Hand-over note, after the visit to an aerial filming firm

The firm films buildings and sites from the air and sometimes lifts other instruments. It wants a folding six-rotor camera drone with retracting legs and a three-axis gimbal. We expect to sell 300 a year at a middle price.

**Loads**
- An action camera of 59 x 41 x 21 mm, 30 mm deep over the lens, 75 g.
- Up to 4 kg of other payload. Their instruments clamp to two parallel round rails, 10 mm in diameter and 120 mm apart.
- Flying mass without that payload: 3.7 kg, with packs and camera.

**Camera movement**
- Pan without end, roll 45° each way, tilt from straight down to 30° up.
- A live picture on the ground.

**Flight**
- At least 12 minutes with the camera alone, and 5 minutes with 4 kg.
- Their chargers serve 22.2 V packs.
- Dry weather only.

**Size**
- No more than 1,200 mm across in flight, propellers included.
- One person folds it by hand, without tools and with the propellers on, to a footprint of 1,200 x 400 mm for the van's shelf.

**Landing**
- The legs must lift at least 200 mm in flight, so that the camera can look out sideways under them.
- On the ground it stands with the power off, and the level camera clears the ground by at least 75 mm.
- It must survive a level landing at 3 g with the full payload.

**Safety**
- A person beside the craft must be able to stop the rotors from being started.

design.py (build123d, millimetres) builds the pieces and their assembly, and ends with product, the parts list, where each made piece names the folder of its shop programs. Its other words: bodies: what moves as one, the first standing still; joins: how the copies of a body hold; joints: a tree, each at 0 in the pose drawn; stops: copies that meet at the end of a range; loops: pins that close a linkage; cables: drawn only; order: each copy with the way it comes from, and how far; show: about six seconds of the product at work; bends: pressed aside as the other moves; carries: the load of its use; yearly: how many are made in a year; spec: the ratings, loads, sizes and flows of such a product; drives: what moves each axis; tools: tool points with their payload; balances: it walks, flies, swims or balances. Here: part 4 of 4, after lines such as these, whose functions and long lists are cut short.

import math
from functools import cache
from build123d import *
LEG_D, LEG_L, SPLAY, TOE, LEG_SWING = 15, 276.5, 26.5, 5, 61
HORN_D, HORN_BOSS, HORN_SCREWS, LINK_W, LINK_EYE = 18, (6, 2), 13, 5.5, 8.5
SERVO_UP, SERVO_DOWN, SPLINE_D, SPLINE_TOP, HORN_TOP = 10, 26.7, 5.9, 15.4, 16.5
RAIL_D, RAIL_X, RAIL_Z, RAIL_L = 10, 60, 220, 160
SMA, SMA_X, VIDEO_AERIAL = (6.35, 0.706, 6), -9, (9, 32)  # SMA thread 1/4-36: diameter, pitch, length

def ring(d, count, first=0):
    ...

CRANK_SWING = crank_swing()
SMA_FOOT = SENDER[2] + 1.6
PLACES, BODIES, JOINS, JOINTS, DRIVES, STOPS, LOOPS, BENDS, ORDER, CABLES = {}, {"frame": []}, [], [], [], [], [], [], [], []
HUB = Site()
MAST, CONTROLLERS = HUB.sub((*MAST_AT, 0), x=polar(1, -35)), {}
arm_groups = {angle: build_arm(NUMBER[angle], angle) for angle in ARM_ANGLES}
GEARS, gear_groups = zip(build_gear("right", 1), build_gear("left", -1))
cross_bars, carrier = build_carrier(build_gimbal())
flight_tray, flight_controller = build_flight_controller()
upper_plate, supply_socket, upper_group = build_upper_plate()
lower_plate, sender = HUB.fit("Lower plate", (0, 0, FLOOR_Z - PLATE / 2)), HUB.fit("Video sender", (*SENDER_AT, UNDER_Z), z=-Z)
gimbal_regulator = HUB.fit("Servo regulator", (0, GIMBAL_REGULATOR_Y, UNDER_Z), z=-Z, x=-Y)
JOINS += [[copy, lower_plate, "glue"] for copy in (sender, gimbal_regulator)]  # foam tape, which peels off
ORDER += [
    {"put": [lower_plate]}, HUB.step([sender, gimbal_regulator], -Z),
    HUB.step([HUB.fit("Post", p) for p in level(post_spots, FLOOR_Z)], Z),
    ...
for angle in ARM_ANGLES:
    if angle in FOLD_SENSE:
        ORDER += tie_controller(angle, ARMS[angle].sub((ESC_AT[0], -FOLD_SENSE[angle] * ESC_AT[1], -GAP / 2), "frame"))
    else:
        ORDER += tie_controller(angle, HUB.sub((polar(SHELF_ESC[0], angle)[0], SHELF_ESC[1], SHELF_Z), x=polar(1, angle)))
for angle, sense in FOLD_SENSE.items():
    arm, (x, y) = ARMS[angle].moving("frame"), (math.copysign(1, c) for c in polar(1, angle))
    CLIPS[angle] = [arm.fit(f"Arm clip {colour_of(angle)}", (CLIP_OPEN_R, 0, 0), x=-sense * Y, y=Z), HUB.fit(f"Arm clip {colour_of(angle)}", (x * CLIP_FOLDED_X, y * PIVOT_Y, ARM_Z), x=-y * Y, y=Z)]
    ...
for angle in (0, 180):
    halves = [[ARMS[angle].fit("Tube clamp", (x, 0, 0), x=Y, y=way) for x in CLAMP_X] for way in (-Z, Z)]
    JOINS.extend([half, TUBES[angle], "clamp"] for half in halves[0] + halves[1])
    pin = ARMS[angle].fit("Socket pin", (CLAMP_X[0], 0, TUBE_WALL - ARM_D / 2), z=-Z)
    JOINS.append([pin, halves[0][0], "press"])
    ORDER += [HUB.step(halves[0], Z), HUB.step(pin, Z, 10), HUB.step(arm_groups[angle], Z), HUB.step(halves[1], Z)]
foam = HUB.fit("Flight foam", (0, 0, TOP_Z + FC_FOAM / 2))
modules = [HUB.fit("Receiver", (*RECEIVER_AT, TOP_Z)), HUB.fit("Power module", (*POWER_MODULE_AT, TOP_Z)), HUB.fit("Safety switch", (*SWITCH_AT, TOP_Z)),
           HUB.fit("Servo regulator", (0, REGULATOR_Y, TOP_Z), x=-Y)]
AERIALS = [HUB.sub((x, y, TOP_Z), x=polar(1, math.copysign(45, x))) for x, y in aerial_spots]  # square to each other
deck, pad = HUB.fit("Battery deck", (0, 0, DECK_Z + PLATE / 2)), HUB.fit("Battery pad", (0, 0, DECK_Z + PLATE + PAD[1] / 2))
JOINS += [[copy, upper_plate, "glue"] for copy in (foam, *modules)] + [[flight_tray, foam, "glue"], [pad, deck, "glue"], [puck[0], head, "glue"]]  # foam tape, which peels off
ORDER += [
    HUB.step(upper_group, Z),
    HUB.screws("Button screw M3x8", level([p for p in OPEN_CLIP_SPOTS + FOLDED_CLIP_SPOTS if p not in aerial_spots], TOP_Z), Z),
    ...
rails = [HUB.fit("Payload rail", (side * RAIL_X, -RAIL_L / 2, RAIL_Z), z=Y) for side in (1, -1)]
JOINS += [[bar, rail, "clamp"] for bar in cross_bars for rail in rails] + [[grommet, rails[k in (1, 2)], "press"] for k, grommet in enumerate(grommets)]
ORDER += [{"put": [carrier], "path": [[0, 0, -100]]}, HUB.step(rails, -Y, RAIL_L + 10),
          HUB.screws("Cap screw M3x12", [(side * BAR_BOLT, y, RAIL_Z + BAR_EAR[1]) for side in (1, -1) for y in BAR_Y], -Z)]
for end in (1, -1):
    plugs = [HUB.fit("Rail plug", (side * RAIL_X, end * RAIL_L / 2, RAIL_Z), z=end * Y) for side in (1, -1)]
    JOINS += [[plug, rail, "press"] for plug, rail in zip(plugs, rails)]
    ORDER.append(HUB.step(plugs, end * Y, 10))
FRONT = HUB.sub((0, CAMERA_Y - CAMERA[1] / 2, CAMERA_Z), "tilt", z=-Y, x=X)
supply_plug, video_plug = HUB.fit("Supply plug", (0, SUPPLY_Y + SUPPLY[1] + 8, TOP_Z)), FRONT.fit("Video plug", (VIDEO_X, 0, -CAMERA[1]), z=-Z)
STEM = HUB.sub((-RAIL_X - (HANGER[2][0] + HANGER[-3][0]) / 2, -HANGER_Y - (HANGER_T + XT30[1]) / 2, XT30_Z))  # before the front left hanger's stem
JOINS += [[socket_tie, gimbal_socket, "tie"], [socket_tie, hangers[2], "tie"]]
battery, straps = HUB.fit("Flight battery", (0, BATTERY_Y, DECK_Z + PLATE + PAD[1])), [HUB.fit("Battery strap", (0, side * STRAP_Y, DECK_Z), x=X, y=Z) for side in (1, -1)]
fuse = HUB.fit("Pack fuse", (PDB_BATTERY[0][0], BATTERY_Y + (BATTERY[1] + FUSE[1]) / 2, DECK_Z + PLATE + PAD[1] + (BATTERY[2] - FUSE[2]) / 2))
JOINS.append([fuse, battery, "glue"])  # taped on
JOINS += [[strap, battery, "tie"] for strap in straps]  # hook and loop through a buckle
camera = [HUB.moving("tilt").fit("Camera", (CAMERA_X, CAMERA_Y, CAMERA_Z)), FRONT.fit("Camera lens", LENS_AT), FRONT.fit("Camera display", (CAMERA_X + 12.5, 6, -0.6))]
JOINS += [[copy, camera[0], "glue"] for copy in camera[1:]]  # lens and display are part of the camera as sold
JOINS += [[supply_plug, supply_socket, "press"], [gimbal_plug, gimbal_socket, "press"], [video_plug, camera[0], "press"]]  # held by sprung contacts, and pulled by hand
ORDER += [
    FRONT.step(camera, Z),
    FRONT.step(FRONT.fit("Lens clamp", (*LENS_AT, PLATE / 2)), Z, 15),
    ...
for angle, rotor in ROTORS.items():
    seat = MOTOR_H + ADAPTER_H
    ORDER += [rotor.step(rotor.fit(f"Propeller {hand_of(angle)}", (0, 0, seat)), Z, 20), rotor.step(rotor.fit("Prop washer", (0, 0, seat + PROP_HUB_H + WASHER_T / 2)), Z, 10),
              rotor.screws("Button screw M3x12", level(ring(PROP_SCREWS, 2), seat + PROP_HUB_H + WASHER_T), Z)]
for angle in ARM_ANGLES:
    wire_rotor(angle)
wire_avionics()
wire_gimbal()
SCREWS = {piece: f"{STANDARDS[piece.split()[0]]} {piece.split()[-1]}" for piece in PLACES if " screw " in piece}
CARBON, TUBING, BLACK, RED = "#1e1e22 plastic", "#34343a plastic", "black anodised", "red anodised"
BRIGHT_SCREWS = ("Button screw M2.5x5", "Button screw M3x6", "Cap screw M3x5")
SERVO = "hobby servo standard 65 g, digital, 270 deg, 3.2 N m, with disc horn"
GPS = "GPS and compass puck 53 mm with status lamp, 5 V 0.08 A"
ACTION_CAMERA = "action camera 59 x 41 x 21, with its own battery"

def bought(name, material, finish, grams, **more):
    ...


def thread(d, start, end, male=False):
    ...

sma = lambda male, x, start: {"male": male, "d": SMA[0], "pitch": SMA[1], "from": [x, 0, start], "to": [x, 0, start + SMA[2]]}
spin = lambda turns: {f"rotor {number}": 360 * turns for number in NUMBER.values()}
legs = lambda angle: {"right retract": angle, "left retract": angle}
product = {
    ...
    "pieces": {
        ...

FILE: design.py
        "Sleeve 3x2": bought("silicone sleeving 3 x 2, cut to 2", "silicone", "black rubber", 0.01),
        "Sleeve 3x5": bought("silicone sleeving 3 x 2, cut to 5", "silicone", "black rubber", 0.02),
        "Pack fuse": bought("MIDI fuse 100 A 32 V in an insulating boot", "PA66 and tinned copper", "black plastic", 6),
        "Rail plug": bought("tube end plug for tube 10 x 1", "TPE", "black rubber", 0.5),
        "Skid cap": bought("tube end plug for tube 10 x 2, head 13", "TPE", "black rubber", 0.5),
        "Safety switch": bought("safety push button, 3.3 V 5 mA, on a lead", "ABS", "black plastic", 1.5),
        "Servo case": bought(SERVO, "pa6, glass-filled", "black plastic", 61),
        "Servo output": bought(SERVO, "steel", "steel", 1.2),
        "Servo horn": bought(SERVO, "aluminium", RED, 2.5, threads=[thread(2.5, (x, y, HORN_TOP), (x, y, HORN_TOP - 3)) for x, y in ring(HORN_SCREWS, 2)]),
        "Flight battery": bought("lithium polymer battery pack 6S 22.2 V 6000 mAh 25C, with balance lead and thermistor", "pouch cells in PVC wrap", "#1f3fa8 plastic", 820),
        "Battery strap": bought("hook-and-loop strap 15 x 300", "fabric", "black fabric", 4, flexible=True),
        "Cable tie": bought("cable tie 2.5 x 100, nylon, 80 N", "pa66", "black plastic", 0.3, flexible=True),
        "Socket tie": bought("cable tie 2.5 x 100, nylon, 80 N", "pa66", "black plastic", 0.2, flexible=True),
        "Speed controller": bought("brushless speed controller 30 A, 3 to 6 cells, sleeved", "circuit board in heat-shrink", "black plastic", 20),
        "Receiver": bought("radio receiver 2.4 GHz, 14 channels, 7.4 V 0.1 A", "ABS case", "dark grey plastic", 18),
        "Power module": bought("power module, 9 to 26 V in, 7.4 V 3 A out, with a tenth of the pack voltage on a sense lead", "aluminium case", "dark grey paint", 18),
        "Servo regulator": bought("servo voltage regulator, 9 to 26 V in, 7.4 V 10 A out, short-circuit proof", "aluminium case", "black paint", 12),
        "Video sender": bought("video transmitter 5.8 GHz 200 mW, 7.4 V 0.2 A, with SMA socket", "aluminium case", "plain aluminium", 9, threads=[sma(True, SMA_X, SMA_FOOT)]),
        "Video aerial": bought("stub aerial 5.8 GHz, SMA", "TPE and brass", "black rubber", 4, threads=[sma(False, 0, 0)]),
        "Supply socket": bought("anti-spark battery connector 150 A, 8 mm contacts, male half with two lugs", "PA6 and brass", "black plastic", 16),
        "Supply plug": bought("anti-spark battery connector 150 A, 8 mm contacts, female half", "PA6 and brass", "black plastic", 13),
        "Gimbal socket": bought("XT30 connector, male half, 15 A", "PA6 and brass", "black plastic", 0.9),
        "Gimbal plug": bought("XT30 connector, female half, 15 A", "PA6 and brass", "black plastic", 1),
        "GPS base": bought(GPS, "ABS", "black plastic", 5),
        "GPS module": bought(GPS, "circuit board and ceramic", "green", 16),
        "GPS lid": bought(GPS, "ABS", "dark grey plastic", 5),
        "Camera": bought(ACTION_CAMERA, "PC", "#d4d4d8 plastic", 66),
        "Camera lens": bought(ACTION_CAMERA, "glass in PC", "black plastic", 8),
        "Camera display": bought(ACTION_CAMERA, "glass", "#6f8480 plastic", 1),
        "Cradle sensor": bought("inertial sensor module MPU-6050, 3.3 V, with plug", "circuit board", "green", 1),
        "Pan sensor": bought("off-axis magnetic angle sensor module, I2C, 3.3 V, on a lead", "circuit board", "black", 0.3),
        "Pan magnet": bought("ring magnet 25 x 20 x 4.5, magnetised across, neodymium N42", "neodymium", "black paint", 6),
        "Video plug": bought("video-out plug for the action camera's back port, on a lead", "PVC and brass", "black plastic", 1),
        **{piece: {"bought": name, **({"finish": "stainless steel"} if piece in BRIGHT_SCREWS else {})} for piece, name in SCREWS.items()},
    },
    "bodies": BODIES,
    "joins": JOINS,
    "joints": sorted(JOINTS, key=lambda joint: joint["name"].startswith("rotor")),
    "stops": STOPS,
    "loops": LOOPS,
    "bends": BENDS,
    "drives": DRIVES,
    "tools": [{"on": "Payload rail-1", "at": [0, 0, RAIL_Z], "payload_kg": 4}],
    "balances": True,
    "cables": CABLES,
    "order": ORDER,
    "show": [
        {"move": spin(2), "seconds": 1, "steady": True},
        {"move": {**spin(5), **legs(CRANK_SWING)}, "seconds": 1.5, "steady": True},
        {"move": {**spin(8), "pan": 70, "roll": 20, "tilt": -35}, "seconds": 1.5, "steady": True},
        {"move": {**spin(11), "pan": -70, "roll": -20, "tilt": -85}, "seconds": 1.5, "steady": True},
        {"move": {**spin(14), **legs(0), "pan": 0, "roll": 0, "tilt": 0}, "seconds": 1.5, "steady": True},
    ],
    "carries": [{"on": ["Payload rail-1", "Payload rail-2"], "newtons": 40}],
    "spec": {
        "grams": 3700,
        "volts": 22.2,
        "work": [{"drive": "right retract", "by": "motor", "out": "right leg", "travel": LEG_SWING, "newtons": 450, "rated": 1100}],  # the leg's weight at 2 g
        "loads": [{"on": "Motor mount red-1", "newtons": 22, "way": [0, 0, 1]}, {"on": "Skid tee-1", "newtons": 121, "way": [0, 0, 1]}],  # full thrust; a landing at 3 g with the payload
    },
}
